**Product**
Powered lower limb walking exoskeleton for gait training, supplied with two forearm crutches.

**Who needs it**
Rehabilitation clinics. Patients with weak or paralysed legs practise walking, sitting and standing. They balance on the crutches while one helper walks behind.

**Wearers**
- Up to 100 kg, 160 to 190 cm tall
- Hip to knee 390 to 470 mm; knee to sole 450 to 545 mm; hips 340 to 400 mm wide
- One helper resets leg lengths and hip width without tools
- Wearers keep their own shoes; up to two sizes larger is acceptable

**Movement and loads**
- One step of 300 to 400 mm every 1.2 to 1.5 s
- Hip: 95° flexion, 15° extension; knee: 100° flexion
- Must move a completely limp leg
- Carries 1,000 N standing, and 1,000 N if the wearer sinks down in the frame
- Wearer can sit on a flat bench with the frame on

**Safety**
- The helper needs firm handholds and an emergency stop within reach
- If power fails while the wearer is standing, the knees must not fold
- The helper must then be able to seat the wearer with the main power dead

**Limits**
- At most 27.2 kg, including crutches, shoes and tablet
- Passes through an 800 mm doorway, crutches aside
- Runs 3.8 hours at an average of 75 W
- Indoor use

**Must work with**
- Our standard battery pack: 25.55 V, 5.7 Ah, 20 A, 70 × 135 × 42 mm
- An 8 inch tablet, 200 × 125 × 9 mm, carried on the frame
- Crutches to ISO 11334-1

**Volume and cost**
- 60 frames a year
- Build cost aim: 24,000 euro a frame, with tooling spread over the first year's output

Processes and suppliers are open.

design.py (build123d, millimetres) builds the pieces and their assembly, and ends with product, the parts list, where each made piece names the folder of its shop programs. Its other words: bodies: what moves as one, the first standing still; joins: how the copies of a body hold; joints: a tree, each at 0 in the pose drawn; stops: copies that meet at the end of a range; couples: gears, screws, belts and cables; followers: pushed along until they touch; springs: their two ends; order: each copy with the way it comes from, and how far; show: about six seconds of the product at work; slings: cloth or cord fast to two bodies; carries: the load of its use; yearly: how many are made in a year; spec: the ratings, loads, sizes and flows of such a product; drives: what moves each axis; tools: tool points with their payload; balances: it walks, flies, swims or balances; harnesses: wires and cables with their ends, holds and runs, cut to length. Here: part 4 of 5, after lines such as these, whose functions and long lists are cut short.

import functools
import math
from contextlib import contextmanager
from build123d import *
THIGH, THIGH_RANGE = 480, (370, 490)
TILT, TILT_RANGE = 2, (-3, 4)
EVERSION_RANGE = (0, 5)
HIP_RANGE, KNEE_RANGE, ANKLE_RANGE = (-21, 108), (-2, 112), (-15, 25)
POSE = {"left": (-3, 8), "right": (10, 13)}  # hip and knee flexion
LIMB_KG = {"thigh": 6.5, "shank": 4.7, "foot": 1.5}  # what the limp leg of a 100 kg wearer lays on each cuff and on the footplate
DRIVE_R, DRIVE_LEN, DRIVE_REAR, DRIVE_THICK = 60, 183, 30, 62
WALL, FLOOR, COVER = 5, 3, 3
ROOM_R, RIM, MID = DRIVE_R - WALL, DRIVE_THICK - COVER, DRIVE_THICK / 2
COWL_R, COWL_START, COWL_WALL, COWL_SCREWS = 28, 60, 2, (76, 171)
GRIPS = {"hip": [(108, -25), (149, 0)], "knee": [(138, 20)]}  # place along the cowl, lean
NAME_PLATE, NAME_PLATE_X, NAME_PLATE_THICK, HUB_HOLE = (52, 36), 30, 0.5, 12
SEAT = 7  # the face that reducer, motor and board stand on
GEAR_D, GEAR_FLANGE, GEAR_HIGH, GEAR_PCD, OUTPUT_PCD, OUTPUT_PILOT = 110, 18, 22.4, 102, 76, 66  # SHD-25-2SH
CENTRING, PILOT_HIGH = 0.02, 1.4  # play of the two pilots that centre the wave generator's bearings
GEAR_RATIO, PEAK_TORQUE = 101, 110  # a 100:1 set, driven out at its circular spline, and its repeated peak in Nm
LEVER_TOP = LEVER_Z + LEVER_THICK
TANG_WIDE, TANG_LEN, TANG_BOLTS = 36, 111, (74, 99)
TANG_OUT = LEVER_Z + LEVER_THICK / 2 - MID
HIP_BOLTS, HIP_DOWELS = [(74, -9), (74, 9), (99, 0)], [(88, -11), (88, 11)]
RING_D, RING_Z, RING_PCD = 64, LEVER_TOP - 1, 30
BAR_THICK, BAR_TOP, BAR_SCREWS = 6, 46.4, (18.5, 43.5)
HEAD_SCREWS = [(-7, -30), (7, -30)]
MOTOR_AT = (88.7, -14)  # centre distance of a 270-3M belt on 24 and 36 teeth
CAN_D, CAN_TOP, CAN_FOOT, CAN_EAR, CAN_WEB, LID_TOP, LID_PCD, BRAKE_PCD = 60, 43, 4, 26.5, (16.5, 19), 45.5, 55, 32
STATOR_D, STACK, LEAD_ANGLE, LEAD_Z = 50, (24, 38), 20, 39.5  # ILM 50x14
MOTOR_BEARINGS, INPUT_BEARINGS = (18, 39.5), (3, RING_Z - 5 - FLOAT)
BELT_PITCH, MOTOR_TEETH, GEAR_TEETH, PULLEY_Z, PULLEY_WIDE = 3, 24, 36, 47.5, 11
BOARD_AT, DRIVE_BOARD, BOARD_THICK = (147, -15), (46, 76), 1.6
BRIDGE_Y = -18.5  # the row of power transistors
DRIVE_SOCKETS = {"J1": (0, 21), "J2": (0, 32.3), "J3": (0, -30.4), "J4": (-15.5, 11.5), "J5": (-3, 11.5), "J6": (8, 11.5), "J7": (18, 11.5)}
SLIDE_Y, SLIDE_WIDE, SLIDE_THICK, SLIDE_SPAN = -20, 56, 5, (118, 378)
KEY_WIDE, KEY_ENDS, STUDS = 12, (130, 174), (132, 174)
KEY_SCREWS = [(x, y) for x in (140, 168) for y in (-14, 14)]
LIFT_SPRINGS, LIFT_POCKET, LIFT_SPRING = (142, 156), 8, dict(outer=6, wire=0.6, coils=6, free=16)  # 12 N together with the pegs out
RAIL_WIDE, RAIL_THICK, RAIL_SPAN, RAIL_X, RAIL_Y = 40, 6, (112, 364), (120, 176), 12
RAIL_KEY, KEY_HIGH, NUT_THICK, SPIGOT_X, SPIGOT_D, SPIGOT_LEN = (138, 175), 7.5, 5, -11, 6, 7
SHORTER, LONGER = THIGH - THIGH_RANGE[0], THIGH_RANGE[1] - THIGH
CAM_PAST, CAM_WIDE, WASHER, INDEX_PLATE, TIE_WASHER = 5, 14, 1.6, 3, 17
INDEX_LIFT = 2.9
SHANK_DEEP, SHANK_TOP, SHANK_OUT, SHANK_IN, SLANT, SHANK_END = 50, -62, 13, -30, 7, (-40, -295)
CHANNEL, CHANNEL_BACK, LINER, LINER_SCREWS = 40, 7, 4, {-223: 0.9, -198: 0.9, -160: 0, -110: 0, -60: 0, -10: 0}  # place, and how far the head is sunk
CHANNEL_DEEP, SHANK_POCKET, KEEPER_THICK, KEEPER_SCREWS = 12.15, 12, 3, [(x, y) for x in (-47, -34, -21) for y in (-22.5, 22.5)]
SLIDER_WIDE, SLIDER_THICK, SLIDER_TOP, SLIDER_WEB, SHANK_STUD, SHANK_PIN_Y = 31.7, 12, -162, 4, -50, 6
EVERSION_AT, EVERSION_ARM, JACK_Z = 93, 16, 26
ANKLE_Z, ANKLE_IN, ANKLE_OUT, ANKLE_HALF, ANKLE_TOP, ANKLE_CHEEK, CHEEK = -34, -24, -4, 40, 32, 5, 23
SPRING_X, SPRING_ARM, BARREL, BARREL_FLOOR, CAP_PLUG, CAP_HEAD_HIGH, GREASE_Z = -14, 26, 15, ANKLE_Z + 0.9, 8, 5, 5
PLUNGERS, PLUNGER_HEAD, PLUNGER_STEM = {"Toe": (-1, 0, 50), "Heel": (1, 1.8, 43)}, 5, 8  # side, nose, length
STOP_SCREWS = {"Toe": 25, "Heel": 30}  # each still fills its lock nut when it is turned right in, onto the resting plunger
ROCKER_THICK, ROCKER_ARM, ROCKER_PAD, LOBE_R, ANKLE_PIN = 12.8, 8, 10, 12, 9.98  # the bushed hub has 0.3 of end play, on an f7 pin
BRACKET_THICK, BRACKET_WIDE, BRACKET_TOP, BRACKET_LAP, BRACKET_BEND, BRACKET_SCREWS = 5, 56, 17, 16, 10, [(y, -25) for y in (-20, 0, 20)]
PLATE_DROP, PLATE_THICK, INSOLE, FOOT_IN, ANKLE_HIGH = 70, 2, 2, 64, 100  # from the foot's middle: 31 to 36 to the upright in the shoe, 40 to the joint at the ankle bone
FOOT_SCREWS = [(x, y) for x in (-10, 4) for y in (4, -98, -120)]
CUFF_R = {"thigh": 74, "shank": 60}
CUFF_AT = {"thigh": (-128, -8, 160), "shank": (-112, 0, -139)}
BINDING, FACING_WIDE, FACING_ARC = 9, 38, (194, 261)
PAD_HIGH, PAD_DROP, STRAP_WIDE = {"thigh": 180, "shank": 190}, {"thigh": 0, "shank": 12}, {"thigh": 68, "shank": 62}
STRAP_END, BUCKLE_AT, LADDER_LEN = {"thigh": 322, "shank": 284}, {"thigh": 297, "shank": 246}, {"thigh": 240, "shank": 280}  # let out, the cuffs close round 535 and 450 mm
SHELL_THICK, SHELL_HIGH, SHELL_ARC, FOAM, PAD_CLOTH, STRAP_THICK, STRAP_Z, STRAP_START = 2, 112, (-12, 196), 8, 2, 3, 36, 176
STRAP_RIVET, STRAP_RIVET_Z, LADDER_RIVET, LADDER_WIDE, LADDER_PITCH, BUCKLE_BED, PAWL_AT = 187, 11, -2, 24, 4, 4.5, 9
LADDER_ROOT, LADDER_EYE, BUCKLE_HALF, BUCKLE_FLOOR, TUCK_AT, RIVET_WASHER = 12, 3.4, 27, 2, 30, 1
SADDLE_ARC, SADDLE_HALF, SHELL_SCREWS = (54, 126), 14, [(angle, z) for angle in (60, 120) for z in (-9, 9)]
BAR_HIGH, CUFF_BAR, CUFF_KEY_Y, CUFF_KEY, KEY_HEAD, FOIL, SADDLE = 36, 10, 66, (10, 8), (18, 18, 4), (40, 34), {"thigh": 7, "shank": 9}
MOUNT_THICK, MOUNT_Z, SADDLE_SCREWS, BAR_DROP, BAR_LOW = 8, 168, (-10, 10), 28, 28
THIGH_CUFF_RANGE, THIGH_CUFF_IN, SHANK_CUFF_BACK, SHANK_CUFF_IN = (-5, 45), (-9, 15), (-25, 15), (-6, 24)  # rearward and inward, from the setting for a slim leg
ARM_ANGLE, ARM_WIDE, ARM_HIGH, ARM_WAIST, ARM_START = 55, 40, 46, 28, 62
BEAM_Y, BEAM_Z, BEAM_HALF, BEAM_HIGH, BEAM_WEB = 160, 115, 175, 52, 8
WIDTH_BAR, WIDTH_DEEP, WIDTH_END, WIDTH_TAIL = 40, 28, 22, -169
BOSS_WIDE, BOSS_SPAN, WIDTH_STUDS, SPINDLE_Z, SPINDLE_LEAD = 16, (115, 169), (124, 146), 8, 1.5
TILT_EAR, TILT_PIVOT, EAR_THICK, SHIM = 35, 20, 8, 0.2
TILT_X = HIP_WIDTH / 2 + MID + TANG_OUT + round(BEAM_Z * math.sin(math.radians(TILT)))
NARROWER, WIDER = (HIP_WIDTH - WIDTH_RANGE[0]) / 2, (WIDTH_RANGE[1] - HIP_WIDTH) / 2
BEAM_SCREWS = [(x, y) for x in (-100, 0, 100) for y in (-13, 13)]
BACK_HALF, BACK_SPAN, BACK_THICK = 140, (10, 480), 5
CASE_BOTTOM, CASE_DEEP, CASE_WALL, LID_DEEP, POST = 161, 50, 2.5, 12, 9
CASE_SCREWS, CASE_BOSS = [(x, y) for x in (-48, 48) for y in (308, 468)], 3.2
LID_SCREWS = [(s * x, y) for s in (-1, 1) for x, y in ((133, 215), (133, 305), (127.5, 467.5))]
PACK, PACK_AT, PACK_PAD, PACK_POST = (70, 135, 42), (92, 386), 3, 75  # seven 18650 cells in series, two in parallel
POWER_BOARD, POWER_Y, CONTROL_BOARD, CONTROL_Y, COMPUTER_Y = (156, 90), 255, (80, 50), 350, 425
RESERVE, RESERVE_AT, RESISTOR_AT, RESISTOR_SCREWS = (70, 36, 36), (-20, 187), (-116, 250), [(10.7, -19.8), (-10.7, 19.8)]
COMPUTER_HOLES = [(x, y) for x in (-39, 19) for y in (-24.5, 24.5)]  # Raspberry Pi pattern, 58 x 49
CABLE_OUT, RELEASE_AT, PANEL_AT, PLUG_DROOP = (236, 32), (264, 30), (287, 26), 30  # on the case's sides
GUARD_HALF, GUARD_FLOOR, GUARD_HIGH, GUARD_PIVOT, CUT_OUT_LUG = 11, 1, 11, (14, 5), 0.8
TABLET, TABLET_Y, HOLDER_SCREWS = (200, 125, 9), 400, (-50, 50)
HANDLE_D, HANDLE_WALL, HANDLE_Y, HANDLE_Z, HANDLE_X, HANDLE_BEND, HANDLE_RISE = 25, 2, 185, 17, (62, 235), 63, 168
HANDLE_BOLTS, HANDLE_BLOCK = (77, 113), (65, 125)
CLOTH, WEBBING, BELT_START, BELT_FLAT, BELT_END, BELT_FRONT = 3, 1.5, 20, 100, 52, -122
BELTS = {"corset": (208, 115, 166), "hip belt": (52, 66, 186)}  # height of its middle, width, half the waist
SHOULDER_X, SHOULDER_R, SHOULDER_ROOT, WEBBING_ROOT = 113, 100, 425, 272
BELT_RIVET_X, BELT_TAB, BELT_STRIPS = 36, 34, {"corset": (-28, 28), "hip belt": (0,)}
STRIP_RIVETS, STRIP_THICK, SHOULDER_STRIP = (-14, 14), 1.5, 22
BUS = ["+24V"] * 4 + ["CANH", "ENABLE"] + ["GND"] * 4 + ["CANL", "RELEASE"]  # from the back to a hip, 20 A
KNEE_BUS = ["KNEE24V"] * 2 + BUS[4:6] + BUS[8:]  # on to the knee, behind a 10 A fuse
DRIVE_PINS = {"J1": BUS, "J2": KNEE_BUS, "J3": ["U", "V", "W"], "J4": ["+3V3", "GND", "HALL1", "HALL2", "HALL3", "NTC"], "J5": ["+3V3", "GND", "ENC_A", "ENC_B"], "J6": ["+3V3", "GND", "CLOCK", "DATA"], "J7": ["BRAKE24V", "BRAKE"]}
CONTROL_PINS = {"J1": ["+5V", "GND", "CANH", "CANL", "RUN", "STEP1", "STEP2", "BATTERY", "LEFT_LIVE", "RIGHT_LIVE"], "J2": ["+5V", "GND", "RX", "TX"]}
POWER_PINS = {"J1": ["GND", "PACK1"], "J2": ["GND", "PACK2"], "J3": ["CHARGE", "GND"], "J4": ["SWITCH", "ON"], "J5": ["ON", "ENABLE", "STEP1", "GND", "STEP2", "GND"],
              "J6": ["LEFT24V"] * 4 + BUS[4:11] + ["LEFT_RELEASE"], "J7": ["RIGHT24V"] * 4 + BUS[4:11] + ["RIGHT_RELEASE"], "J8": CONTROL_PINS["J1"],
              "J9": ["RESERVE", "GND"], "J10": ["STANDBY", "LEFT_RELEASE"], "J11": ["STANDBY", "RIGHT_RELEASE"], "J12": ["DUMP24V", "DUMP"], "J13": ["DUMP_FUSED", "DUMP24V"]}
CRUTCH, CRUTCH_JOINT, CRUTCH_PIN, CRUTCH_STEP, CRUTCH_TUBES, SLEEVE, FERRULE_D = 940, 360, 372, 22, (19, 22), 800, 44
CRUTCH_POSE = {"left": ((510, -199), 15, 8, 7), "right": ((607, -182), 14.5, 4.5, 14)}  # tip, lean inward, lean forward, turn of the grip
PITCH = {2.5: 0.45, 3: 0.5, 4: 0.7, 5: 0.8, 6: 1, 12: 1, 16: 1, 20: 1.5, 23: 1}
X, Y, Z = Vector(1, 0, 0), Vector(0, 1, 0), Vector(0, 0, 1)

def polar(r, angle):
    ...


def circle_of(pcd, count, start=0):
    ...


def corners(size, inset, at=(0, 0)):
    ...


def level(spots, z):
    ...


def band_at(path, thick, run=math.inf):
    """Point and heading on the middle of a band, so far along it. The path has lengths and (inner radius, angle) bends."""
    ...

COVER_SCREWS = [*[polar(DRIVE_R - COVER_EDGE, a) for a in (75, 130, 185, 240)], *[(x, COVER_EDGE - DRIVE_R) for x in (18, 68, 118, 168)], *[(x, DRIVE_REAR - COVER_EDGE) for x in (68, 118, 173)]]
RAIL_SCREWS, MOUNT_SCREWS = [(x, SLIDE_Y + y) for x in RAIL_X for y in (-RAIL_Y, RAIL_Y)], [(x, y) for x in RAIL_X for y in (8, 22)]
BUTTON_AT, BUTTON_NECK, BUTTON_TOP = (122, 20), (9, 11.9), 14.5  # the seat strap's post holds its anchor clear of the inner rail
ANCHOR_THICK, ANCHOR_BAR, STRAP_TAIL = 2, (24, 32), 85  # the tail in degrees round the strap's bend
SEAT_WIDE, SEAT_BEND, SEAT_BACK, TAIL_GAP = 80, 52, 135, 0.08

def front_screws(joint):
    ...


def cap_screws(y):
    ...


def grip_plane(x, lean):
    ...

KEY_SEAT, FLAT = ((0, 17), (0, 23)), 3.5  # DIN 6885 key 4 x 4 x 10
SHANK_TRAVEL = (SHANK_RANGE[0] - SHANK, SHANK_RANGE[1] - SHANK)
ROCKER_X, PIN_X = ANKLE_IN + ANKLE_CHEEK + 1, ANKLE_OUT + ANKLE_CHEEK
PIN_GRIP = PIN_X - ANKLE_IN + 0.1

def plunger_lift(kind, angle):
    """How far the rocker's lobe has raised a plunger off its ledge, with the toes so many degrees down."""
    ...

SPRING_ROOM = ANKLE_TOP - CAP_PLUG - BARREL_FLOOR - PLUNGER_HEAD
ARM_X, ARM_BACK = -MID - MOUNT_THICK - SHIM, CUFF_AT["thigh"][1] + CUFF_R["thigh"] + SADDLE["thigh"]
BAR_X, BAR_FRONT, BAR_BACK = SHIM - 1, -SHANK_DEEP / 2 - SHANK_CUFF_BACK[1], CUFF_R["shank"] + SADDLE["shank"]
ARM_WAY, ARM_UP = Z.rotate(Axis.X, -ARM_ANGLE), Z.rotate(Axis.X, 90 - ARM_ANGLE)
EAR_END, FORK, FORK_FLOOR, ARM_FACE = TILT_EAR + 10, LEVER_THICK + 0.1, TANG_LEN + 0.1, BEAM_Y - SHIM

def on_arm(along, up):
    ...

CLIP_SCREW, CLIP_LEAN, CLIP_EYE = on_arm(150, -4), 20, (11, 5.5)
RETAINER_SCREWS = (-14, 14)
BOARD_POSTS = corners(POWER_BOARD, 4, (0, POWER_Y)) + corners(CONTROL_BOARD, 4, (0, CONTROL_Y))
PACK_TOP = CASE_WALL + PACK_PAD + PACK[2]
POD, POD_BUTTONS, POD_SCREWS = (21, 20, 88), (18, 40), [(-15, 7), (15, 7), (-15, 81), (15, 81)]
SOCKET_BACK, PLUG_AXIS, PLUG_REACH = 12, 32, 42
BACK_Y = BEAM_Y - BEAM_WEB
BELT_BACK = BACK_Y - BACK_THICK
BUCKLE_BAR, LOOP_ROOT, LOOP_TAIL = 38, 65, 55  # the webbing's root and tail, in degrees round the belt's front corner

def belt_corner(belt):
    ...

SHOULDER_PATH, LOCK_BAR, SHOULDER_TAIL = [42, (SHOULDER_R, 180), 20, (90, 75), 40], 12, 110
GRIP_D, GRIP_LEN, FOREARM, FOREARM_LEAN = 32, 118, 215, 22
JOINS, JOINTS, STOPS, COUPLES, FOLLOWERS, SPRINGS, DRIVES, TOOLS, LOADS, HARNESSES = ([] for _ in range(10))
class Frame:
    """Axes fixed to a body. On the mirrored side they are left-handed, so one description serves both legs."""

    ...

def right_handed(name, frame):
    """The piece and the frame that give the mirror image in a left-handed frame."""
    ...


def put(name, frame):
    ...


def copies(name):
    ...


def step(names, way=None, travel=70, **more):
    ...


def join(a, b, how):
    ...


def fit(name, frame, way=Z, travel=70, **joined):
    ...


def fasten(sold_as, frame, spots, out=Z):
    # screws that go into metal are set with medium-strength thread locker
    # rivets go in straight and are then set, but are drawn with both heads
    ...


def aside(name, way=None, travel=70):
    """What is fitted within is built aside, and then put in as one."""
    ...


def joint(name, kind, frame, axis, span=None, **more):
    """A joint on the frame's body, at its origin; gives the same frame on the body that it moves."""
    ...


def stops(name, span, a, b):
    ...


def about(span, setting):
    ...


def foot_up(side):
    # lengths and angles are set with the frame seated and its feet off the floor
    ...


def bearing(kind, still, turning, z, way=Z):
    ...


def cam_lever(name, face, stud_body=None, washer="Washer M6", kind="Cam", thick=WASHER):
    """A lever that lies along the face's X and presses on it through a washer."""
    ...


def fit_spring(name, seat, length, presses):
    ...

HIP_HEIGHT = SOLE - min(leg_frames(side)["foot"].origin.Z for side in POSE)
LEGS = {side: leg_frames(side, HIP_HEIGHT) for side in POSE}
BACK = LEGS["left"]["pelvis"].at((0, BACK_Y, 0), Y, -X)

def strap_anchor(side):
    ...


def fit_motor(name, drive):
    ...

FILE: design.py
def fit_drive(side, kind):
    name, f, hip = f"{side} {kind}", LEGS[side][f"{kind} drive"], kind == "hip"
    angle, link = POSE[side][not hip], LEGS[side]["arm" if hip else "shank"].body
    output = f.turn(Axis.Z, angle - ARM_ANGLE if hip else -angle).on(link)
    if hip:
        joint(name, "hinge", f.up(MID).on(link), -Z, about(HIP_RANGE, angle), moves=f.body)
    else:
        joint(name, "hinge", f.up(MID), -Z, about(KNEE_RANGE, angle), moves=link)
    fast = joint(f"{name} input", "hinge", f, Z)

    case = fit("Hip housing left" if hip else "Knee housing right", f)
    lower = bearing("Input", f, fast, INPUT_BEARINGS[0])
    fit("Reducer seal", f.up(SEAT + 0.575))
    spline, generator = put("Circular spline", output), put("Wave generator", fast)
    step([put("Flexspline", f), spline, generator], f.z)
    flange, block_at = SEAT + GEAR_FLANGE, 45 if hip else 15
    fasten("ISO4762 M4x25", f, level([polar(GEAR_PCD / 2, a) for a in range(0, 360, 30) if abs(a - block_at) != 15], flange))
    lever = put("Hip lever" if hip else "Knee lever right", output)
    step([lever], path=[f.z * (PILOT_HIGH + 0.1), f.way(polar(130, 168 if hip else 124))])
    fasten("ISO4762 M4x16", output, level(circle_of(OUTPUT_PCD, 12, 15), LEVER_TOP - 4))
    stop = f.turn(Axis.Z, block_at).up(flange)
    fit("Stop block", stop)
    fasten("ISO4762 M4x35", stop, level([polar(GEAR_PCD / 2, a) for a in (-15, 15)], 11))
    with aside(f"{name} input shaft", f.z):
        shaft = fit("Input shaft", fast)
        fit("Shaft key", fast, X)
    upper = bearing("Input", output, fast, INPUT_BEARINGS[1])
    for race, seat in ((lower[0], case), (lower[1], shaft), (upper[1], shaft)):
        join(race, seat, "press")
    # through the hub's hole an anvil backs the lower inner ring, and then the shaft's end; the cap shuts the hole once both are pressed
    fit("Hub cap", f.at(z=-Z), glue=case)
    fit("Joint encoder ring", output)
    fasten("ISO7380 M2.5x8", output, level(circle_of(RING_PCD, 3), RING_Z + 2))
    wheel = fit("Reducer pulley", fast.up(PULLEY_Z))
    fasten("ISO4026 M4x5", fast, [(FLAT + 5, 0, PULLEY_Z + PULLEY_WIDE / 2)], X)
    motor = fit_motor(name, f)

    on_board = f.at((*BOARD_AT, SEAT))
    fit("Thermal pad", on_board.at((0, BRIDGE_Y, FLOOR - SEAT)), glue=case)  # it sticks by its own tack
    board = fit("Drive board", on_board)
    fasten("ISO4762 M3x8", on_board, level(corners(DRIVE_BOARD, 4), BOARD_THICK))
    bar = fit(f"{kind.title()} stop bar", f.at((0, -ROOM_R, 0), Y, X, Z), Y)
    fasten("ISO10642 M3x10", f, front_screws(kind), -Y)
    with aside(f"{name} encoder", f.z):
        bracket = fit("Encoder bracket", f.up(BAR_TOP))
        head = fit("Joint encoder head", f.at((0, HEAD_SCREWS[0][1], BAR_TOP)), -Z)  # shimmed to its gap over the ring
        fasten("ISO7380 M2.5x5", f, level(HEAD_SCREWS, BAR_TOP + 2))
    last = fasten("ISO7380 M2.5x5", f, [(x, BAR_THICK / 2 - ROOM_R, BAR_TOP + 2) for x in BAR_SCREWS])[0]
    fit("End cap", f.at((DRIVE_LEN, 0, MID), -X, Y), -Z)
    fasten("ISO10642 M3x10", f, cap_screws(-DRIVE_R), -Y)
    fasten("ISO10642 M3x10", f, cap_screws(DRIVE_REAR), Y)
    rear = f.at((0, DRIVE_REAR, MID), Y, X)
    mouths = [rear.at(grip_plane(*grip).origin, grip_plane(*grip).z_dir) for grip in GRIPS[kind]]
    hood = fit(f"{kind.title()} cowl", rear)
    fasten("ISO4762 M3x8", rear, [(x, 0, 3) for x in COWL_SCREWS])
    if not hip:
        front = f.at((NAME_PLATE_X, -DRIVE_R, MID), -Y, X)
        fit("Name plate", front)
        fasten("ISO7380 M2.5x5", front, level(corners(NAME_PLATE, 4), NAME_PLATE_THICK))

    COUPLES.append({"follows": f"{name} input", "drive": name, "ratio": GEAR_RATIO if hip else -GEAR_RATIO, "between": [generator, spline], "unit": True})
    COUPLES.append({"follows": f"{name} rotor", "drive": f"{name} input", "between": [motor["pulley"], wheel], "belt": motor["belt"]})
    # 0.54 Nm x 151.5 x 0.7 gives 57 Nm; the motor's 1.75 Nm would give 185, so the reducer sets the peak; 183 degrees a second is 4,620 rpm at the motor
    # the board limits a drive's draw to 10 A, the motor's 260 W, so the peak torque comes at under half speed
    DRIVES.append({"joint": name, "by": [motor["stator"], motor["rotor"]], "rated": 50, "peak": PEAK_TORQUE, "speed": 183, "brake": True})
    return {**motor, "name": name, "frame": f, "board": board, "on board": right_handed("Drive board", on_board)[1], "head": head, "bracket": bracket, "bar": bar, "cowl": hood, "mouths": mouths, "wired": last}


def close_drive(d):
    f = d["frame"]
    with aside(f"{d['name']} cover", f.z):
        cover = fit("Side cover", f.up(RIM))
        key = fit("Slide key", f.at((0, SLIDE_Y, RIM)), -Z, glue=cover)
    fasten("ISO7380 M2.5x8", f, level(COVER_SCREWS, DRIVE_THICK))
    return key


def rivet(face, grip, spots=((0, 0),)):
    """Rivets, each with a washer on the soft face."""
    step([put("Rivet washer", face.at(spot)) for spot in spots], face.z, 20)
    fasten(f"RIVET 4x{grip + RIVET_WASHER:g}", face, level(spots, RIVET_WASHER))


def fit_cuff(limb, centre):
    """Shell, cushion, two straps with their buckles, and the front pad, on the saddle that is there."""
    r, title = CUFF_R[limb], limb.title()
    wrapped = lambda radius, angle, z=0: centre.turn(Axis.Z, angle).at((radius, 0, z), Z, Y)
    radial = lambda radius, angle, z=0: centre.turn(Axis.Z, angle).at((radius, 0, z), X, Y)
    shell = put(f"{title} shell", wrapped(r, SHELL_ARC[0]))
    step([shell], -centre.y, 120)
    TOOLS.append({"on": shell, "at": centre.origin, "payload_kg": LIMB_KG[limb]})
    peak_load(shell, centre, limb)
    for angle, z in SHELL_SCREWS:
        fasten("ISO7380 M5x8", radial(r - SHELL_THICK - 0.18, angle, z), [(0, 0, 0)], -Z)
    straps = []
    for z in (-STRAP_Z, STRAP_Z):
        straps.append(put(f"{title} strap", wrapped(r + STRAP_THICK, STRAP_START, z)))
        step(straps[-1:], centre.way(polar(1, 225)))
        rivet(radial(r + STRAP_THICK, STRAP_RIVET, z), SHELL_THICK + STRAP_THICK + 0.1, [(0, -STRAP_RIVET_Z), (0, STRAP_RIVET_Z)])
        if limb == "thigh":
            fit("Thigh strap facing", wrapped(r + STRAP_THICK + WEBBING, FACING_ARC[0], z), -Y, sew=straps[-1])
    cover = fit(f"{title} pad cover", wrapped(r, SHELL_ARC[1] + 2, -PAD_DROP[limb]), travel=200)
    for s in (-1, 1):
        fit(f"{title} pad binding", wrapped(r + WEBBING, SHELL_ARC[1] + 2, s * (PAD_HIGH[limb] / 2 - BINDING) - PAD_DROP[limb]), Z * s, sew=cover)
    for strap, z in zip(straps, (-STRAP_Z, STRAP_Z)):
        join(cover, strap, "sew")
        seat = radial(r + STRAP_THICK, BUCKLE_AT[limb], z)
        step([put("Buckle base", seat), put("Buckle lever", seat)], seat.z)  # pawl and lever move within the unit, and are listed shut
        rivet(seat.at((0, 0, -STRAP_THICK - PAD_CLOTH), -Z), PAD_CLOTH + STRAP_THICK + BUCKLE_FLOOR)
        step([put(f"{title} ladder", centre.turn(Axis.Z, LADDER_RIVET + LADDER_ROOT).at((r + 2, 0, z), -Z, -Y))], in_place="threaded")
        rivet(radial(r + LADDER_EYE, LADDER_RIVET, z), SHELL_THICK + LADDER_EYE + 0.1)
    fit(f"{title} cushion", wrapped(r - SHELL_THICK, SHELL_ARC[0]), travel=130, glue=shell)  # hook and loop: it peels off for washing and to reach the screws
    fit(f"{title} pad", wrapped(r - PAD_CLOTH, SHELL_ARC[1] + 2, -PAD_DROP[limb]), travel=200, glue=cover)


def peak_load(shell, centre, limb):
    """What the knee's peak torque lays on a cuff."""
    LOADS.append({"on": shell, "newtons": round(1000 * PEAK_TORQUE / abs(CUFF_AT[limb][2]), -1), "way": -centre.y, "at": centre.point(0, CUFF_R[limb], 0)})


def fit_thigh(side):
    upper, lower = LEGS[side]["hip drive"], LEGS[side]["knee drive"]
    with aside(f"{side} hip drive"):
        hip = fit_drive(side, "hip")
        fit("Inner rail left", upper, -Z)
        fasten("ISO10642 M5x12", upper, level(RAIL_SCREWS, -RAIL_THICK), -Z)
    with aside(f"{side} knee drive", lower.z):
        knee = fit_drive(side, "knee")
        mount = fit("Cuff mount right", lower, -Z)
        fasten("ISO10642 M5x14", lower, level(MOUNT_SCREWS, -MOUNT_THICK), -Z)
        knee["foil"] = fit("Friction foil", lower.at((MOUNT_Z, CUFF_KEY_Y, -MOUNT_THICK), -Z, Y), glue=mount)
    return hip, knee


def close_thigh(side, hip, knee):
    upper, lower = hip["frame"], knee["frame"]
    close_drive(hip)
    key = close_drive(knee)
    outside = upper.at((0, SLIDE_Y, DRIVE_THICK))
    slide = fit("Thigh slide", outside)
    fasten("ISO10642 M5x16", outside, level(KEY_SCREWS, SLIDE_THICK))

    clamp, index = lower.at((0, SLIDE_Y, DRIVE_THICK + SLIDE_THICK)), f"{side} thigh index"
    room = COVER + SLIDE_THICK - KEY_HIGH + LIFT_POCKET
    for x in LIFT_SPRINGS:
        fit_spring("Index spring", clamp.at((x, 0, -room)), room, index)
    plate = fit("Index plate", clamp.on(index))
    inside, rail_index = lower.at((STUDS[1], SLIDE_Y, -RAIL_THICK)), f"{side} rail index"
    lever = cam_lever(f"{side} thigh lever 1", clamp.at((STUDS[0], 0, INDEX_PLATE), Z, -X).on(index), lower.body, kind="Index")
    fit("Rail clamp", inside.on(rail_index), -Z, 20)
    tie = cam_lever(f"{side} thigh lever 2", clamp.at((STUDS[1], 0, 0)), rail_index, "Tie washer", "Tie", INDEX_PLATE)
    opened = lever["open"] | tie["open"]
    joint(index, "slide", clamp.at((STUDS[0], 0, 0)), Z, (0, INDEX_LIFT), after=opened, holds_by=[lever["washer"], lever["lever"]])
    joint(rail_index, "slide", inside, -Z, (0, INDEX_LIFT), after=tie["open"], holds_by="hand")  # a thumb on the open lever keeps the pegs out
    joint(f"{side} thigh length", "slide", outside.at((THIGH - STUDS[1], 0, 0)), X, (-SHORTER, LONGER), moves=lower.body, after=foot_up(side) | opened | {index: INDEX_LIFT, rail_index: INDEX_LIFT}, holds_by=[plate, slide])
    stops(f"{side} thigh length", (-SHORTER, LONGER), key, slide)


def fit_thigh_cuff(side, foil):
    knee, cuff = LEGS[side]["knee"], f"{side} thigh cuff"
    face, centre = knee.at((-MID, CUFF_KEY_Y, MOUNT_Z), X, Z), knee.at(CUFF_AT["thigh"]).on(f"{side} thigh saddle")
    behind = centre.at((0, CUFF_R["thigh"] + SADDLE["thigh"] + CUFF_BAR, MOUNT_Z - CUFF_AT["thigh"][2]), Y, X)
    with aside(cuff, -face.z):
        arm = fit("Thigh cuff arm", knee.up(MOUNT_Z).on(cuff))
        key = put("Cuff key", face.at((0, 0, MID + ARM_X - CUFF_BAR), Z, Y))
        step([key], path=[knee.y * -30, face.z * -40])
        with aside(centre.body, -knee.x, 200):
            fit("Thigh saddle", centre)
            fit_cuff("thigh", centre)
        screws = fasten("ISO7380 M5x16", behind, [(x, 0, 0) for x in SADDLE_SCREWS])
    lever = cam_lever(f"{cuff} lever", face.turn(Axis.Z, -8))
    joint(cuff, "slide", face, -Y, THIGH_CUFF_RANGE, after=lever["open"], holds_by=[arm, foil])
    stops(cuff, THIGH_CUFF_RANGE, arm, key)
    # outward for narrow hips, inward for a thick thigh; its two screws are slackened for this setting
    joint(centre.body, "slide", behind.up(-CUFF_BAR / 2).on(cuff), -X, THIGH_CUFF_IN, holds_by=[screws[0], arm])
    for end, screw in zip(THIGH_CUFF_IN, screws[::-1]):
        stops(centre.body, [end], screw, arm)


def fit_ankle(side):
    f, name = LEGS[side], f"{side} ankle"
    a, foot, drawn = f["ankle"], f["foot"], POSE[side][0] - POSE[side][1]
    joint(name, "hinge", a.at((SPRING_X, 0, ANKLE_Z)), X, about(ANKLE_RANGE, drawn), moves=foot.body, after=foot_up(side), holds_by="load")  # the gait moves it, and the plungers bring it back
    body = fit("Ankle body", a)
    flat = f["rocker"].at((ROCKER_X, 0, 0), X, Y)
    with aside(f"{side} rocker", -a.z):
        rocker = fit("Ankle rocker", flat)
        fit("Ankle bush", flat.up(ROCKER_THICK), press=rocker)
        fit("Ankle bush", flat.at(z=-Z), press=rocker)
    pivot = a.at((ANKLE_IN, 0, ANKLE_Z), X, Z)
    pin = fit("Ankle pin", pivot, -Z, press=body)
    fit("Retaining ring", pivot.up(PIN_GRIP), -X, 20, snap=pin)
    for (kind, (s, _, length)), limit in zip(PLUNGERS.items(), ANKLE_RANGE):
        lift, most, slide = plunger_lift(kind, drawn), plunger_lift(kind, limit), f"{side} {kind.lower()} plunger"
        barrel = a.at((SPRING_X, s * SPRING_ARM, 0))
        ledge = joint(slide, "slide", barrel.up(BARREL_FLOOR + lift + PLUNGER_HEAD / 2), Z, about((0, most), lift)).up(-PLUNGER_HEAD / 2)
        plunger = fit(f"{kind} plunger", ledge, travel=90)
        fit_spring(f"{kind} spring" + " pressed" * (lift > 0 and side == "left"), ledge.up(PLUNGER_HEAD), SPRING_ROOM - lift, a.body)
        fit("Spring cap", barrel.up(ANKLE_TOP - CAP_PLUG))
        # turned in, the stop screws shorten the ankle's travel: the front one then bears a limp stance leg
        screw = fasten(f"ISO4026 M5x{STOP_SCREWS[kind]}", barrel, [(0, 0, BARREL_FLOOR + most + length + STOP_SCREWS[kind])])[0]
        fit("Lock nut M5", barrel.up(ANKLE_TOP + CAP_HEAD_HIGH))
        fasten("ISO7380 M4x6", a, [(SPRING_X, s * ANKLE_HALF, GREASE_Z)], Y * s)  # grease plug
        FOLLOWERS.append({"joint": slide, "between": [plunger, rocker], "toward": -1})
        stops(slide, [-lift], plunger, body)
        stops(slide, [most - lift], plunger, screw)
        stops(name, [limit - drawn], rocker, plunger)
    tongue = foot.up(BRACKET_THICK)
    with aside(f"{side} footplate", -foot.z):
        fit("Foot bracket", tongue)
        plate = fit("Footplate left", tongue, -X, 100)
        fasten("ISO10642 M3x6", tongue, level(FOOT_SCREWS, PLATE_THICK))
        fit("Underlay", foot, -Z, glue=plate)  # double-sided tape, like the insole: for small shoes a pair cut to the plate's outline takes their place
        fit("Insole", tongue.up(PLATE_THICK), -X, 100, glue=plate)
    fasten("ISO10642 M6x16", f["rocker"], [(ROCKER_X - ROCKER_PAD - BRACKET_THICK, y, z) for y, z in BRACKET_SCREWS], -X)
    TOOLS.append({"on": plate, "at": tongue.point(0, 0, PLATE_THICK), "payload_kg": LIMB_KG["foot"]})
    return body


def fit_shank(side):
    f = LEGS[side]
    s, slant, index = f["shank"], f["slant"], f"{side} shank index"
    sliding = slant.on(f"{side} lower shank")
    with aside(f"{side} shank", -s.x):
        shank = fit("Upper shank left", s)
        for way in (-1, 1):
            wall = slant.at((0, way * (CHANNEL / 2 - LINER), -SLIDER_THICK / 2), Y * way)
            step([put("Shank liner", wall)], -slant.z)
            fasten("ISO10642 M3x8", wall, [(x, 0, LINER + (SHANK_DEEP - CHANNEL) / 2 - sunk) for x, sunk in LINER_SCREWS.items()])
        slider = fit("Shank slider", sliding, -Z)
        under = slant.at((SHANK_STUD, 0, -SLIDER_WEB)).on(index)
        index_nut = fit("Index nut", under, -Z)
        fit("Slider keeper", slant.up(-CHANNEL_DEEP - KEEPER_THICK), -Z)
        fasten("ISO10642 M3x10", slant, level(KEEPER_SCREWS, -CHANNEL_DEEP - KEEPER_THICK), -Z)
        lever = cam_lever(f"{side} shank lever", slant.at((SHANK_STUD, 0, CHANNEL_BACK)), index, kind="Index")
        with aside(f"{side} ankle", -f["ankle"].x):
            ankle = fit_ankle(side)
        join(fasten("ISO2338 6x45", sliding, [(EVERSION_AT, 22.5, -SLIDER_THICK / 2)], -Y)[0], slider, "press")
        clamps = [fasten("ISO7380 M5x16", sliding, [(EVERSION_AT - EVERSION_ARM, way * CHEEK, -SLIDER_THICK / 2)], Y * way)[0] for way in (-1, 1)]
        # a jack screw bears on the slider and takes the stance load, 2.5 kN at 1000 N on the foot
        lean = math.radians(SLANT + TILT)
        tip = f["ankle"].at(((JACK_Z - 2.4) * math.tan(lean) - SLIDER_THICK / 2 / math.cos(lean), 0, JACK_Z), -X)
        jack = fasten("ISO4026 M6x20", joint(f"{side} eversion jack", "screw", tip.up(12), Z, (0, 24 * 360), pitch=PITCH[6], comes_out=True), [(0, 0, 8)])[0]
    fasten("ISO10642 M6x50", s, [(TANG_OUT, -SHANK_DEEP / 2, -z) for z in TANG_BOLTS], -Y)
    joint(index, "slide", under.on(s.body), -Z, (0, INDEX_LIFT), after=lever["open"], holds_by="hand")  # a thumb on the open lever keeps the pegs out
    joint(f"{side} shank length", "slide", slant, X, SHANK_TRAVEL, moves=sliding.body, after=foot_up(side) | lever["open"] | {index: INDEX_LIFT}, holds_by=[slider, index_nut])
    stops(f"{side} shank length", SHANK_TRAVEL, slider, lever["stud"])
    # its two clamp screws are slackened for this setting
    joint(f"{side} eversion", "hinge", f["ankle"].on(sliding.body), -Y, about(EVERSION_RANGE, TILT), moves=f["ankle"].body, after=foot_up(side) | {f"{side} eversion jack": 360}, holds_by=[jack, slider])
    stops(f"{side} eversion", about(EVERSION_RANGE, TILT), ankle, clamps[0])

    cuff, notch = f"{side} shank cuff", s.up(CUFF_AT["shank"][2])
    foil = fit("Friction foil", notch.at((BAR_X - SHIM, 0, 0), X, Y), glue=shank)
    bar = fit("Shank cuff bar", notch.on(f"{cuff} bar"), X, 170)
    outer = cam_lever(f"{cuff} bar lever", notch.at((BAR_X + CUFF_BAR, 0, 0), X, Y), washer="Wide washer")
    joint(f"{cuff} bar", "slide", notch, Y, SHANK_CUFF_BACK, after=outer["open"], holds_by=[bar, foil])
    stops(f"{cuff} bar", SHANK_CUFF_BACK, bar, outer["stud"])
    centre = s.at(CUFF_AT["shank"]).on(cuff)
    with aside(cuff, -s.y, 130):
        fit("Cuff saddle", centre)
        fit_cuff("shank", centre)
    behind = cam_lever(f"{cuff} lever", centre.at((0, BAR_BACK + CUFF_BAR, -BAR_DROP), Y, -Z), washer="Wide washer")
    joint(cuff, "slide", centre.at((0, BAR_BACK, -BAR_DROP)).on(f"{cuff} bar"), -X, SHANK_CUFF_IN, after=behind["open"], holds_by=[bar, behind["washer"]])
    stops(cuff, SHANK_CUFF_IN, bar, behind["stud"])


def fit_hip_arm(side, beam):
    f = LEGS[side]
    groove = f["pelvis"].at((0, BEAM_Y, BEAM_Z), Y, X)
    sliding = groove.at((TILT_X, 0, 0)).on(f["tilt"].body)
    bronze = fit("Width nut", groove.at((BOSS_SPAN[1] - 14, 0, SPINDLE_Z), X), glue=beam)
    slider = fit("Width slider left", sliding)
    end = sliding.at((WIDTH_END, 0, SPINDLE_Z), X, Z)
    crank = joint(f"{side} width crank", "hinge", end, Z)
    spindle = fit("Width spindle", crank, travel=150)
    fit("Spindle retainer", end)
    fasten("ISO10642 M3x8", end, [(0, y, 3) for y in RETAINER_SCREWS])
    fit("Width crank", crank)
    fasten("ISO4026 M4x5", crank, [(FLAT + 5, 0, 9)], X)
    bridge = fit("Clamp bridge", groove.up(WIDTH_DEEP))
    levers = [cam_lever(f"{side} width lever {k + 1}", groove.at((x, 0, WIDTH_DEEP + 8), Z, way)) for k, (x, way) in enumerate(zip(WIDTH_STUDS, (-X, X)))]
    joint(f"{side} width", "slide", groove.at((BOSS_SPAN[1], 0, SPINDLE_Z)), X, (-NARROWER, WIDER), moves=sliding.body, after=levers[0]["open"] | levers[1]["open"], holds_by=[bridge, slider])
    stops(f"{side} width", (-NARROWER, WIDER), slider, beam)
    COUPLES.append({"follows": f"{side} width crank", "drive": f"{side} width", "ratio": end.hand * 360 / SPINDLE_LEAD, "between": [spindle, bronze], "unit": True})

    with aside(f"{side} hip arm", -f["arm"].y):
        arm = fit("Hip arm left", f["arm"])
        shims = [fit("Friction shim", f["arm"].at((0, ARM_FACE, BEAM_Z + z), Y), glue=arm) for z in (TILT_EAR, -TILT_EAR)]
    ears = [f["arm"].at((0, BEAM_Y + EAR_THICK, BEAM_Z + z), Y, -X).turn(Axis.Z, -TILT - math.copysign(3, -z)) for z in (TILT_EAR, -TILT_EAR)]
    levers = [cam_lever(f"{side} tilt lever {k + 1}", ear, washer="Wide washer") for k, ear in enumerate(ears)]
    joint(f"{side} hip tilt", "hinge", f["tilt"], Y, about(TILT_RANGE, TILT), moves=f["arm"].body, after=foot_up(side) | levers[0]["open"] | levers[1]["open"], holds_by=[shims[0], slider])
    stops(f"{side} hip tilt", about(TILT_RANGE, TILT), levers[0]["stud"], slider)
    return arm


def fit_leg(side, arm, socket):
    """A leg is built, wired and closed on the bench; it is dowelled and bolted to its arm, and plugged in at the back."""
    f = LEGS[side]["arm"]
    with aside(f"{side} leg", -f.way(ARM_WAY), 60):
        hip, knee = fit_thigh(side)
        mouths = (("Hip cord grip", hip, 0), ("Cord grip", hip, 1), ("Cord grip", knee, 0))
        grips = [gripped(fit(name, d["mouths"][k], travel=20, snap=d["cowl"]), d["mouths"][k], 4) for name, d, k in mouths]
        close_thigh(side, hip, knee)
        fit_thigh_cuff(side, knee["foil"])
        fit_shank(side)
    for dowel in fasten(f"ISO2338 6x{ARM_WIDE}", f, [(-ARM_WIDE / 2, *on_arm(*spot)) for spot in HIP_DOWELS], X):
        join(dowel, arm, "press")
    fasten("ISO10642 M6x40", f, [(ARM_WIDE / 2, *on_arm(*bolt)) for bolt in HIP_BOLTS], X)
    plug = fit("Leg plug", socket[1], travel=15)
    clip = f.at((-ARM_WAIST / 2, *CLIP_SCREW), -X, (-Y).rotate(Axis.X, CLIP_LEAN))
    held = gripped(fit("Cable clip", clip, travel=15), clip.at((CLIP_EYE[0], 0, CLIP_EYE[1]), Y))
    fasten("ISO7380 M4x10", clip, [(0, 0, 2)])
    wire_drive(hip)
    wire_drive(knee)
    wire_leg(side, socket, plug, held, grips, hip, knee)


def fit_panel_part(name, size, face, wall=3):
    part = fit(name, face, travel=40)
    fit(f"Panel nut M{size}", face.at((0, 0, -wall), -Z), travel=20)
    return part


def fit_release(side, face):
    """The button lies under a flap that must be lifted first, and springs shut again."""
    flap = f"{side} release guard"
    guard = [put("Guard base", face), put("Guard flap", face.on(flap))]
    with aside(flap, face.z, 40):
        step(guard[:1])
        button = fit("Release button", face.up(GUARD_FLOOR), travel=40)
        step(guard[1:], face.z, 30)
    fit("Panel nut M12", face.at((0, 0, -3), -Z), travel=20)
    joint(flap, "hinge", face.at((GUARD_PIVOT[0], 0, GUARD_PIVOT[1])), Y, (0, 120), holds_by=guard)
    return button


def fit_handle(side):
    f = LEGS[side]["pelvis"].at((0, BACK_Y + HANDLE_Z, HANDLE_Y), -Y, X)
    fit("Handle block", f, -Z)
    tube = fit("Handle", f, X)
    fasten("ISO7380 M6x50", f, [(x, 0, HANDLE_Z + BACK_THICK) for x in HANDLE_BOLTS])
    for x in HANDLE_BOLTS:
        fit("Lock nut M6", f.at((x, 0, -HANDLE_Z), -Z))
    top = f.at((HANDLE_X[1], HANDLE_BEND + HANDLE_RISE, 0), Y, X * f.hand, -Z)
    fit("Handle grip", top.up(-166), travel=180, press=tube)
    if side == "left":
        fit("Handle cap", top, press=tube)
        return None
    fit("Handle pod", top, glue=tube)
    stop = fit_panel_part("Stop button", 16, top.up(POD[2]))
    buttons = [fit_panel_part("Step button", 12, top.at((0, POD[1], z), Y)) for z in POD_BUTTONS]
    return {"tube": f, "top": top, "stop": stop, "buttons": buttons}

def fit_case():
    case = fit("Back case", BACK)
    fasten("ISO7380 M4x8", BACK, level(CASE_SCREWS, CASE_BOSS))
    inserts = [put("Insert M3", BACK.at(spot)) for spot in level(LID_SCREWS, CASE_DEEP)]
    step(inserts, BACK.z)
    for insert in inserts:
        join(insert, case, "press")  # melted in with a hot tip
    inside = {"case": case, "packs": [], "sockets": {}, "releases": {}}
    inside["resistor"] = fit("Braking resistor", BACK.at(RESISTOR_AT))
    lug = BACK.at(RESISTOR_AT).at((*RESISTOR_SCREWS[0], 3))
    inside["cut-out"] = fit("Thermal cut-out", lug), lug
    fasten("ISO7380 M3x8", BACK.at(RESISTOR_AT), [(*RESISTOR_SCREWS[0], 3 + CUT_OUT_LUG), (*RESISTOR_SCREWS[1], 3)])
    inside["reserve"] = fit("Reserve battery", BACK.at((*RESERVE_AT, CASE_WALL)), glue=case)  # hook and loop
    for side, s, name, size in (("left", -1, "Charge socket", 16), ("right", 1, "Power switch", 12)):
        mouth = LEGS[side]["pelvis"].at((BACK_HALF, BACK_Y + CABLE_OUT[1], CABLE_OUT[0]), X, (-Y).rotate(Axis.X, PLUG_DROOP))
        inside["sockets"][side] = fit_panel_part("Leg socket", 20, mouth), mouth
        inside[name] = fit_panel_part(name, size, BACK.at((s * BACK_HALF, *PANEL_AT), X * s))
        inside["releases"][side] = fit_release(side, BACK.at((s * BACK_HALF, *RELEASE_AT), X * s, Z))
        tray = BACK.at((s * PACK_AT[0], PACK_AT[1], 0))
        fit("Battery pad", tray.up(CASE_WALL))
        inside["packs"].append(fit("Battery pack", tray.up(CASE_WALL + PACK_PAD)))
        fit("Battery bar", tray.up(PACK_TOP))
        fasten("TAPPING 2.9x9.5", tray, [(0, y, PACK_TOP + 2) for y in (-PACK_POST, PACK_POST)])
    for name, y in (("Power board", POWER_Y), ("Control board", CONTROL_Y), ("Computer", COMPUTER_Y)):
        inside[name] = fit(name, BACK.at((0, y, POST)))
    fasten("TAPPING 2.9x9.5", BACK, level(BOARD_POSTS, POST + BOARD_THICK))
    inside["wired"] = fasten("TAPPING 2.2x6.5", BACK.at((0, COMPUTER_Y, 0)), level(COMPUTER_HOLES, POST + BOARD_THICK))[0]
    return inside


def close_back(pod):
    with aside("back lid", BACK.z):
        fit("Back lid", BACK)
        face = BACK.at((0, TABLET_Y, CASE_DEEP + LID_DEEP))
        holder = fit("Tablet holder", face)
        fasten("TAPPING 2.9x9.5", face, [(x, -6, -CASE_WALL) for x in HOLDER_SCREWS], -Z)
    fasten("ISO4762 M3x8", BACK, level(LID_SCREWS, CASE_DEEP + 4))
    fit("Tablet", face.up(2.3), Y, 90, rests=holder)
    fit("Pod lid", pod["top"], -Y)
    fasten("TAPPING 2.9x9.5", pod["top"], [(x, -POD[1] - 3, z) for x, z in POD_SCREWS], -Y)


def clamp_cloth(face):
    fit("Harness strip", face, travel=20)
    fasten(f"RIVET 4x{BACK_THICK + CLOTH + STRIP_THICK}", face, [(x, 0, STRIP_THICK) for x in STRIP_RIVETS])


def fit_harness():
    """Belts and shoulder straps are riveted to the bare back plate."""
    for belt, name, webbing in (("corset", "Corset wing", "Buckle loop"), ("hip belt", "Hip belt", "Hip buckle loop")):
        height, halves = BELTS[belt][0], []
        for side in POSE:
            f = LEGS[side]["pelvis"]
            halves.append(fit(name, f.at((BELT_START, BELT_BACK, height), -Z, X), Y))
            for z in BELT_STRIPS[belt]:
                clamp_cloth(f.at((BELT_RIVET_X, BELT_BACK - CLOTH, height + z), -Y, Z))
            if belt == "corset":
                fit("Corset padding", f.at((BELT_FLAT, BELT_BACK - CLOTH, height), -Z, X), -Z, 125, glue=halves[-1])
        front = LEGS["left"]["pelvis"].at((0, BELT_FRONT - WEBBING - CLOTH / 2, height), -Y, X)
        buckle = [put("Belt buckle socket", front), put("Belt buckle prong", front)]
        step(buckle, front.z)
        for side, half, part in zip(POSE, halves, buckle):
            corner = LEGS[side]["pelvis"].at((BELT_END + BELT_TAB, BELT_FRONT + belt_corner(belt), height)).turn(Axis.Z, LOOP_ROOT)
            loop = put(webbing, corner.at((0, -belt_corner(belt) - WEBBING, 0), -Z, -X))
            step([loop], in_place="threaded")
            join(loop, half, "sew")
            join(loop, part, "sew")  # the webbing jams in the buckle's ladder lock; the seam is the hem on its tail, which keeps the buckle on
    for side in POSE:
        f = LEGS[side]["pelvis"]
        root = f.at((SHOULDER_X, BELT_BACK, SHOULDER_ROOT), X, Z)
        strap = fit("Shoulder strap", root, Y)
        clamp_cloth(root.at((SHOULDER_STRIP, CLOTH, 0), Y, Z))
        fit("Shoulder padding", root.at((SHOULDER_PATH[0], CLOTH, 0)), glue=strap)
        end, heading = band_at(SHOULDER_PATH, CLOTH)
        fit("Ladder lock", root.at(end + heading.cross(Z) * CLOTH / 2, heading.cross(Z), -heading), sew=strap)
        loop = put("Shoulder webbing", f.at((SHOULDER_X, BELT_BACK, WEBBING_ROOT), X, Z))
        step([loop], in_place="threaded")
        rivet(f.at((SHOULDER_X, BELT_BACK - WEBBING, WEBBING_ROOT + 12), -Y), BACK_THICK + WEBBING)


def fit_seat_strap():
    anchors = []
    for side, f in LEGS.items():
        face = f["hip drive"].at((*BUTTON_AT, 0), -Z)
        fit("Strap washer", face)
        link = joint(f"{side} seat anchor", "hinge", Frame(strap_anchor(side), Y, Z, X, face.body), Z, slack=True, holds_by="load")  # it swings over the rail, to where the strap pulls it
        anchors.append(put("Seat anchor", link))
        step(anchors[-1:], face.z)
        fit("Strap post", face)
        fasten("ISO10642 M5x20", face, [(0, 0, BUTTON_TOP)])
    post, outer = strap_anchor("left"), SEAT_BEND + 2 * CLOTH + TAIL_GAP
    corner = Frame((post.X - ANCHOR_THICK / 2 - outer, SEAT_BACK - CLOTH - SEAT_BEND, post.Z), X, Y, Z, "left seat anchor")
    strap = put("Seat strap", corner.turn(Axis.Z, STRAP_TAIL).at((outer - CLOTH, 0, 0), Z, -Y))
    step([strap], in_place="threaded")
    for anchor in anchors:
        join(strap, anchor, "tie")


def fit_crutch(side):
    (x, y), inward, forward, twist = CRUTCH_POSE[side]
    f = LEGS[side]["pelvis"].at((x, y, -HIP_HEIGHT)).turn(Axis.Y, -inward).turn(Axis.X, forward).turn(Axis.Z, -twist)
    f.origin += Z * (FERRULE_D / 2 * math.sqrt(1 - f.z.Z ** 2))
    f = joint(f"{side} crutch", "slide", f, X, (0, 200), loose=True, holds_by="hand")  # the wearer carries it freely
    with aside(f"{side} crutch", f.x):
        lower = fit("Crutch lower tube", f)
        fit("Crutch ferrule", f, -Z, press=lower)
        upper = fit("Crutch upper tube", f, travel=100)
        fit("Crutch clip", f.up(CRUTCH_PIN), X, snap=upper)  # with its pin drawn the tubes slide to ten heights, over 198 mm; they are listed pinned, as one body
        grip = fit("Crutch grip", f, travel=140, glue=upper)
        fit("Reflector", f.at((0, -GRIP_LEN, CRUTCH - GRIP_D / 2), -Y), glue=grip)


# ================================================================ wiring
# Rails
#   VBAT      two 7S2P packs, 25.55 V 20 A, each behind a 25 A fuse and an ideal diode; charged at 29.4 V 2 A through the panel socket
#             and a diode each. From 31.0 V down to 30.5 a chopper turns what the motors return into heat; all on this rail is rated 36 V or more
#   DUMP24V   VBAT behind the left relay, a 7.5 A fuse and the cut-out on the braking resistor: the cut-out, a stop or the power switch ends a stuck chopper
#   ON        VBAT behind the power switch, 2 A; it feeds the stop loop and the 5 V 2 A converter (control board, computer)
#   ENABLE    ON behind the stop button, 1.1 A; it feeds the relays' coils, the precharge, and on each drive board the gates' 12 V and the brake
#   +24V      VBAT behind a 30 A relay and a 20 A fuse for each leg: four pairs of AWG18 to the hip. The controller
#             shuts a relay only on a precharged rail, and won't start if a rail stays live after a stop
#   KNEE24V   +24V behind a 10 A fuse on the hip's board: two pairs of AWG18, good for 14.4 A, on to the knee
#   RELEASE   the reserve battery behind a covered button for each leg, 0.42 A. It works only after a stop or with the power off: while it is held,
#             that leg's brakes are open and its motors are shorted, so that 94 Nm fold a joint at about 20 degrees a second
#   3.3 V is made on each drive board, for its controller and sensors
# Each drive board: motor on J3 (9.5 A at rated torque, 21 A peak), Hall sensors and thermistor on J4, motor encoder on J5,
#   joint encoder on J6, brake on J7 (0.21 A behind a 0.5 A fuse), supply and CAN in on J1 and on from J2
# Handle pod: stop button and two step buttons, through the right handle to J5 of the power board
SIGNAL_COLOURS = ("red", "black", "yellow", "green", "blue", "white", "orange", "grey", "violet", "brown")
BUS_WIRES = {"+24V": ("AWG18 PTFE flex red", 5), "GND": ("AWG18 PTFE flex black", 5), "ENABLE": ("AWG26 PTFE flex white", 0.5), "RELEASE": ("AWG26 PTFE flex orange", 0.42)}
CAN_CORES = {"CANH": "yellow", "CANL": "green"}
BUS_PINS = list(range(1, len(BUS) + 1))
KNEE_PINS = BUS_PINS[2:6] + BUS_PINS[8:]
LEAD_LENGTHS = {"J3": (55, 55), "J4": (45, 75), "J5": (60, 65), "J6": (90, 85), "J7": (75, 40)}  # with the board as drawn, and turned over left to right


def end_on(copy, by, frame, at, out, row, **more):
    return {"on": copy, "by": by, "at": frame.point(at), "out": frame.way(out), "row": frame.way(row), **more}


def taped(copy, frame, at, along):
    return {"by": "tape", "on": copy, "at": frame.point(at), "along": frame.way(along)}


def gripped(copy, frame, middle=0):
    return {"by": copy, "after": copy, "at": frame.point(0, 0, middle), "along": frame.z}


def signal_wires(size):
    return [f"{size} {colour}" for colour in SIGNAL_COLOURS]


def lead(name, after, start, way, board, ref, nets, wires, amps, holds=None, **plug):
    """Wires that run pin to pin from a unit to a socket of a board. A stator's leads get their housings once the motor is shut."""
    HARNESSES.append({"name": name, "after": after, "ends": {"unit": start, "plug": {"board": board, "ref": ref, "fitted_in_place": start.get("on", "").startswith("Stator"), **plug}}, "holds": holds or {}, "runs": [["unit", *way, "plug"]],
                      "wires": [[net, f"unit.{pin}", f"plug.{pin}", wire, amps] for pin, (net, wire) in enumerate(zip(nets, wires), 1)]})


def wire_drive(d):
    f, motor = d["frame"], d["frame"].at(MOTOR_AT)
    over = lambda ref, high, aside=(0, 0): d["on board"].point(*DRIVE_SOCKETS[ref], high) + f.way(aside)
    from_stator = lambda angle, pitch: end_on(d["stator"], "lead", motor.turn(Axis.Z, angle), (23, 0, LEAD_Z), X, Y, pitch=pitch)
    tapes = {f"tape {k + 1}": taped(d["bar"], f, (x, BAR_THICK / 2 - ROOM_R, MID + 6.1), X) for k, x in enumerate((72, 102))}
    tapes["bracket"] = taped(d["bracket"], f, (28, HEAD_SCREWS[0][1], BAR_TOP - 1.2), X)
    thin = signal_wires("AWG28 PTFE")
    for title, ref, start, before, points, wires, amps in (
        ("phases", "J3", from_stator(-LEAD_ANGLE, 2.5), [], [over("J3", 41, (-14, 4))], [f"AWG16 PTFE flex {colour}" for colour in ("yellow", "green", "blue")], 9.5),
        ("Hall sensors", "J4", from_stator(LEAD_ANGLE, 1), [], [over("J4", 28, (-4, 0))], thin, 0.02),
        ("motor encoder", "J5", end_on(d["pickup"], "lead", motor, (23, 0, LID_TOP + 2.2), X, Y, pitch=1), [], [over("J5", 32, (-7, -6))], thin, 0.03),
        ("joint encoder", "J6", end_on(d["head"], "lead", f, (11, HEAD_SCREWS[0][1], BAR_TOP - 1.8), X, Y, pitch=1), [17.2, "bracket", 53, f.point(50, -39, 44), "tape 1", 31, "tape 2"], [f.point(126, -38, 28), over("J6", 22, (-3, -8))], thin, 0.1),
        ("brake", "J7", end_on(d["brake"], "lead", motor, (24, 0, 13.5), X, Y, pitch=1.5), [], [f.point(123, -13, 21), over("J7", 20, (-4, -3))], signal_wires("AWG26 PTFE"), 0.21),
    ):
        lead(f"{d['name']} {title}", d["wired"], start, [*before, LEAD_LENGTHS[ref][f.hand < 0], *points], d["board"], ref, DRIVE_PINS[ref], wires, amps, tapes if before else None)


def bus(name, after, ends, holds, runs, nets=BUS, pins=BUS_PINS):
    """Supply, stop and release wires and a twisted pair for CAN: the nets from pin 1 on at the first end, and their pins at the second."""
    rows = [(net if net == BUS[pin - 1] else f"{net}>{BUS[pin - 1]}", BUS[pin - 1], k, pin) for k, (net, pin) in enumerate(zip(nets, pins), 1)]
    HARNESSES.append({
        "name": name, "after": after, "ends": ends, "holds": holds, "runs": runs,
        "wires": [[net, f"from.{a}", f"to.{b}", *BUS_WIRES[kind]] for net, kind, a, b in rows if kind in BUS_WIRES],
        "cables": [{"kind": "2x0.14 twisted pair robot cable", "d": 2, "from": "from", "to": "to", "cores": [[net, str(a), str(b), CAN_CORES[kind], 0.05] for net, kind, a, b in rows if kind in CAN_CORES]}]})


def wire_leg(side, socket, plug, clip, grips, hip, knee):
    pelvis, upper, lower, after, x = LEGS[side]["pelvis"], hip["frame"], knee["frame"], f"@{side} knee drive", BOARD_AT[0]
    at_back = {"on": socket[0], "drawn": plug, "after": plug, "by": "M23 12", "amps": 8, "at": socket[1].point(PLUG_REACH, 0, PLUG_AXIS), "out": socket[1].x}
    bus(f"{side} hip cable", after, {"from": at_back, "to": {"board": hip["board"], "ref": "J1"}}, {"arm": clip, "cowl": grips[0]},
        [{"via": ["from", 195, pelvis.point(186, 122, 195), pelvis.point(212, 106, 135), "arm", 360, pelvis.point(226, 160, -20), upper.point(90, 140, MID), "cowl"], "cover": "braid"},
         ["cowl", 95, upper.point(122, 39, 38), upper.point(x - 9, 17, 44), "to"]])
    bus(f"{side} thigh cable", after, {"from": {"board": hip["board"], "ref": "J2"}, "to": {"board": knee["board"], "ref": "J1"}}, {"hip": grips[1], "knee": grips[2]},
        [["from", 65, upper.point(x + 2, 30, 43), "hip"], {"via": ["hip", 250, upper.point(THIGH / 2, 112, MID + 14), "knee"], "cover": "braid"}, ["knee", 80, lower.point(x - 2, 22, 44), "to"]],
        KNEE_BUS, KNEE_PINS)


def wire_back(inside, pod):
    power, control, after = inside["Power board"], inside["Control board"], inside["wired"]
    for s, side, (ref, leg, release), pack in zip((-1, 1), POSE, (("J1", "J6", "J10"), ("J2", "J7", "J11")), inside["packs"]):
        start = end_on(pack, "lead", BACK, (s * 113, PACK_AT[1] - PACK[1] / 2, 41), -Y, X, pitch=4.5)
        lead(f"{side} battery", after, start, [90, BACK.point(s * 100, 293, 47), BACK.point(s * 70, 290, 53)], power, ref, POWER_PINS[ref], ["AWG12 PTFE flex black", "AWG12 PTFE flex red"], 20, keyed="either pack may take either socket")
        socket, mouth = inside["sockets"][side]
        cups = {str(pin): mouth.point(*spot, -SOCKET_BACK) for pin, spot in zip(BUS_PINS, circle_of(13, 9) + circle_of(5, 3))}
        ends = {"from": {"board": power, "ref": leg, "keyed": "each reaches its own side only"}, "to": end_on(socket, "solder", mouth, (0, 0, -SOCKET_BACK), -Z, X, pins=cups)}
        bus(f"{side} leg socket", after, ends, {}, [["from", 90, BACK.point(s * 72, 226, 47), "to"]], POWER_PINS[leg])
        button = end_on(inside["releases"][side], "solder", BACK, (s * (BACK_HALF - 14), *RELEASE_AT), X * -s, Y, pitch=5)
        lead(f"{side} brake release", after, button, [65, BACK.point(s * 84, 262, 34)], power, release, POWER_PINS[release], signal_wires("AWG24"), 0.42, keyed="a yellow housing; each reaches its own side only")
    lead("charging", after, end_on(inside["Charge socket"], "solder", BACK, (12 - BACK_HALF, *PANEL_AT), X, Y, pitch=5), [70, BACK.point(-84, 277, 38)], power, "J3", POWER_PINS["J3"], signal_wires("AWG20 silicone"), 2)
    lead("power switch", after, end_on(inside["Power switch"], "solder", BACK, (BACK_HALF - 14, *PANEL_AT), -X, Y, pitch=5), [70, BACK.point(84, 277, 34)], power, "J4", POWER_PINS["J4"], signal_wires("AWG24"), 1.4)
    reserve = end_on(inside["reserve"], "lead", BACK, (RESERVE_AT[0] - 20, RESERVE_AT[1] + RESERVE[1] / 2, 34), Y, X, pitch=2)
    lead("reserve", after, reserve, [45, BACK.point(-30, 218, 38)], power, "J9", POWER_PINS["J9"], signal_wires("AWG24"), 0.84)
    resistor = end_on(inside["resistor"], "lead", BACK, (RESISTOR_AT[0] + 7, RESISTOR_AT[1] + 8, 9), X, Y, pitch=4)
    lead("braking resistor", after, resistor, [60, BACK.point(-84, 250, 36)], power, "J12", POWER_PINS["J12"], ["AWG18 silicone white"] * 2, 6.6, keyed="too short to reach the charging socket")
    cut_out = end_on(inside["cut-out"][0], "lead", inside["cut-out"][1], (3.8, 12, 6), X, Y, pitch=4)
    lead("cut-out", after, cut_out, [90, BACK.point(-84, 237, 28), BACK.point(-62, 243, 38)], power, "J13", POWER_PINS["J13"], ["AWG18 silicone white"] * 2, 6.6, keyed="in series with the resistor, so the two may change places")
    lead("control", after, {"board": control, "ref": "J1"}, [62, BACK.point(0, 313, 38)], power, "J8", POWER_PINS["J8"], signal_wires("AWG24"), 1)
    header = end_on(inside["Computer"], "Dupont 4", BACK, (-27, COMPUTER_Y - 24.5, POST + 4.1), Z, X)
    lead("computer", after, header, [70, BACK.point(-15, 386, 44)], control, "J2", CONTROL_PINS["J2"], signal_wires("AWG24"), 0.8)

    top, tube = pod["top"], pod["tube"]
    ends = {"stop": end_on(pod["stop"], "solder", top, (0, 0, POD[2] - 22), -Z, X, pitch=5)}
    ends |= {f"step {k + 1}": end_on(button, "solder", top, (0, POD[1] - 14, z), -Y, X, pitch=4) for k, (button, z) in enumerate(zip(pod["buttons"], POD_BUTTONS))}
    bend = [tube.point(Vector(HANDLE_X[1] - HANDLE_BEND, HANDLE_BEND) + Vector(polar(HANDLE_BEND, -angle))) for angle in (0, 30, 60, 90)]
    HARNESSES.append({
        "name": "handle pod", "after": after,
        "ends": ends | {"plug": {"board": power, "ref": "J5"}},
        "holds": {"fork": {"at": top.point(0, 0, -14), "along": top.z}, "floor": taped(inside["case"], BACK, (26, HANDLE_Y + 3, CASE_WALL + 2.4), X)},
        "runs": [["stop", 85, top.point(9, -3, 40), "fork"], ["step 1", 40, top.point(0, -4, 10), "fork"], ["step 2", 70, top.point(-7, -8, 24), "fork"],
                 {"via": ["fork", 425, *bend, tube.point(HANDLE_X[0], 0, 0), "floor"], "cover": "sleeve"}, ["floor", 70, BACK.point(2, 206, 30), "plug"]],
        "wires": [[net, f"{list(ends)[k // 2]}.{k % 2 + 1}", f"plug.{k + 1}", wire, 1.1 if k < 2 else 0.01] for k, (net, wire) in enumerate(zip(POWER_PINS["J5"], signal_wires("AWG26 silicone")))]})


# ================================================================ the whole
def fit_all():
    plate = fit("Back plate", BACK)
    fit_harness()
    beam = fit("Pelvic beam", BACK.at((0, BEAM_Z, BEAM_WEB)))
    fasten("ISO7380 M6x12", BACK, [(x, BEAM_Z + y, -BACK_THICK) for x, y in BEAM_SCREWS], -Z)
    arms = {side: fit_hip_arm(side, beam) for side in POSE}
    pod = [fit_handle(side) for side in POSE][1]
    inside = fit_case()
    wire_back(inside, pod)
    for side in POSE:
        fit_leg(side, arms[side], inside["sockets"][side])
    close_back(pod)
    tape = fit("Back pad tape", BACK.up(-BACK_THICK - CLOTH), -Z, glue=plate)
    fit("Back pad", BACK.up(-BACK_THICK - CLOTH - 20), Y, 500, glue=tape)  # hook and loop: it peels off for washing and to reach the bolts
    fit_seat_strap()
    for f in LEGS.values():
        step([put(name, f["foot"]) for name in ("Shoe sole", "Shoe upper", "Shoe lace")], in_place="tied")  # the wearer's own shoe is pulled over the plate
    for side in POSE:
        fit_crutch(side)


def gait(seconds, left, right, crutch=0):
    move = {"left crutch": crutch}
    for side, (hip, knee, ankle) in (("left", left), ("right", right)):
        drawn = POSE[side]
        move |= {f"{side} hip": hip - drawn[0], f"{side} knee": knee - drawn[1], f"{side} ankle": ankle - drawn[0] + drawn[1]}
    return {"move": move, "seconds": seconds}


fit_all()

if __name__ == "__main__":
    assembly = Compound(children=[
        *copies("Hip housing left"),  # Hip housing left
        *copies("Hip housing right"),  # Hip housing right
        *copies("Knee housing right"),  # Knee housing right
        *copies("Knee housing left"),  # Knee housing left
        *copies("Side cover"),  # Side cover
        *copies("End cap"),  # End cap
        *copies("Name plate"),  # Name plate
        *copies("Hub cap"),  # Hub cap
        *copies("Hip cowl"),  # Hip cowl
        *copies("Knee cowl"),  # Knee cowl
        *copies("Hip lever"),  # Hip lever
        *copies("Knee lever right"),  # Knee lever right
        *copies("Knee lever left"),  # Knee lever left
        *copies("Hip stop bar"),  # Hip stop bar
        *copies("Knee stop bar"),  # Knee stop bar
        *copies("Stop block"),  # Stop block
        *copies("Input shaft"),  # Input shaft
        *copies("Motor shaft"),  # Motor shaft
        *copies("Motor can"),  # Motor can
        *copies("Motor lid"),  # Motor lid
        *copies("Encoder bracket"),  # Encoder bracket
        *copies("Drive board"),  # Drive board
        *copies("Thermal pad"),  # Thermal pad
        *copies("Flexspline"),  # Flexspline
        *copies("Circular spline"),  # Circular spline
        *copies("Wave generator"),  # Wave generator
        *copies("Shaft key"),  # Shaft key
        *copies("Reducer seal"),  # Reducer seal
        *copies("Stator"),  # Stator
        *copies("Rotor"),  # Rotor
        *copies("Brake body"),  # Brake body
        *copies("Brake disc"),  # Brake disc
        *copies("Motor pulley"),  # Motor pulley
        *copies("Reducer pulley"),  # Reducer pulley
        *copies("Timing belt"),  # Timing belt
        *copies("Joint encoder ring"),  # Joint encoder ring
        *copies("Joint encoder head"),  # Joint encoder head
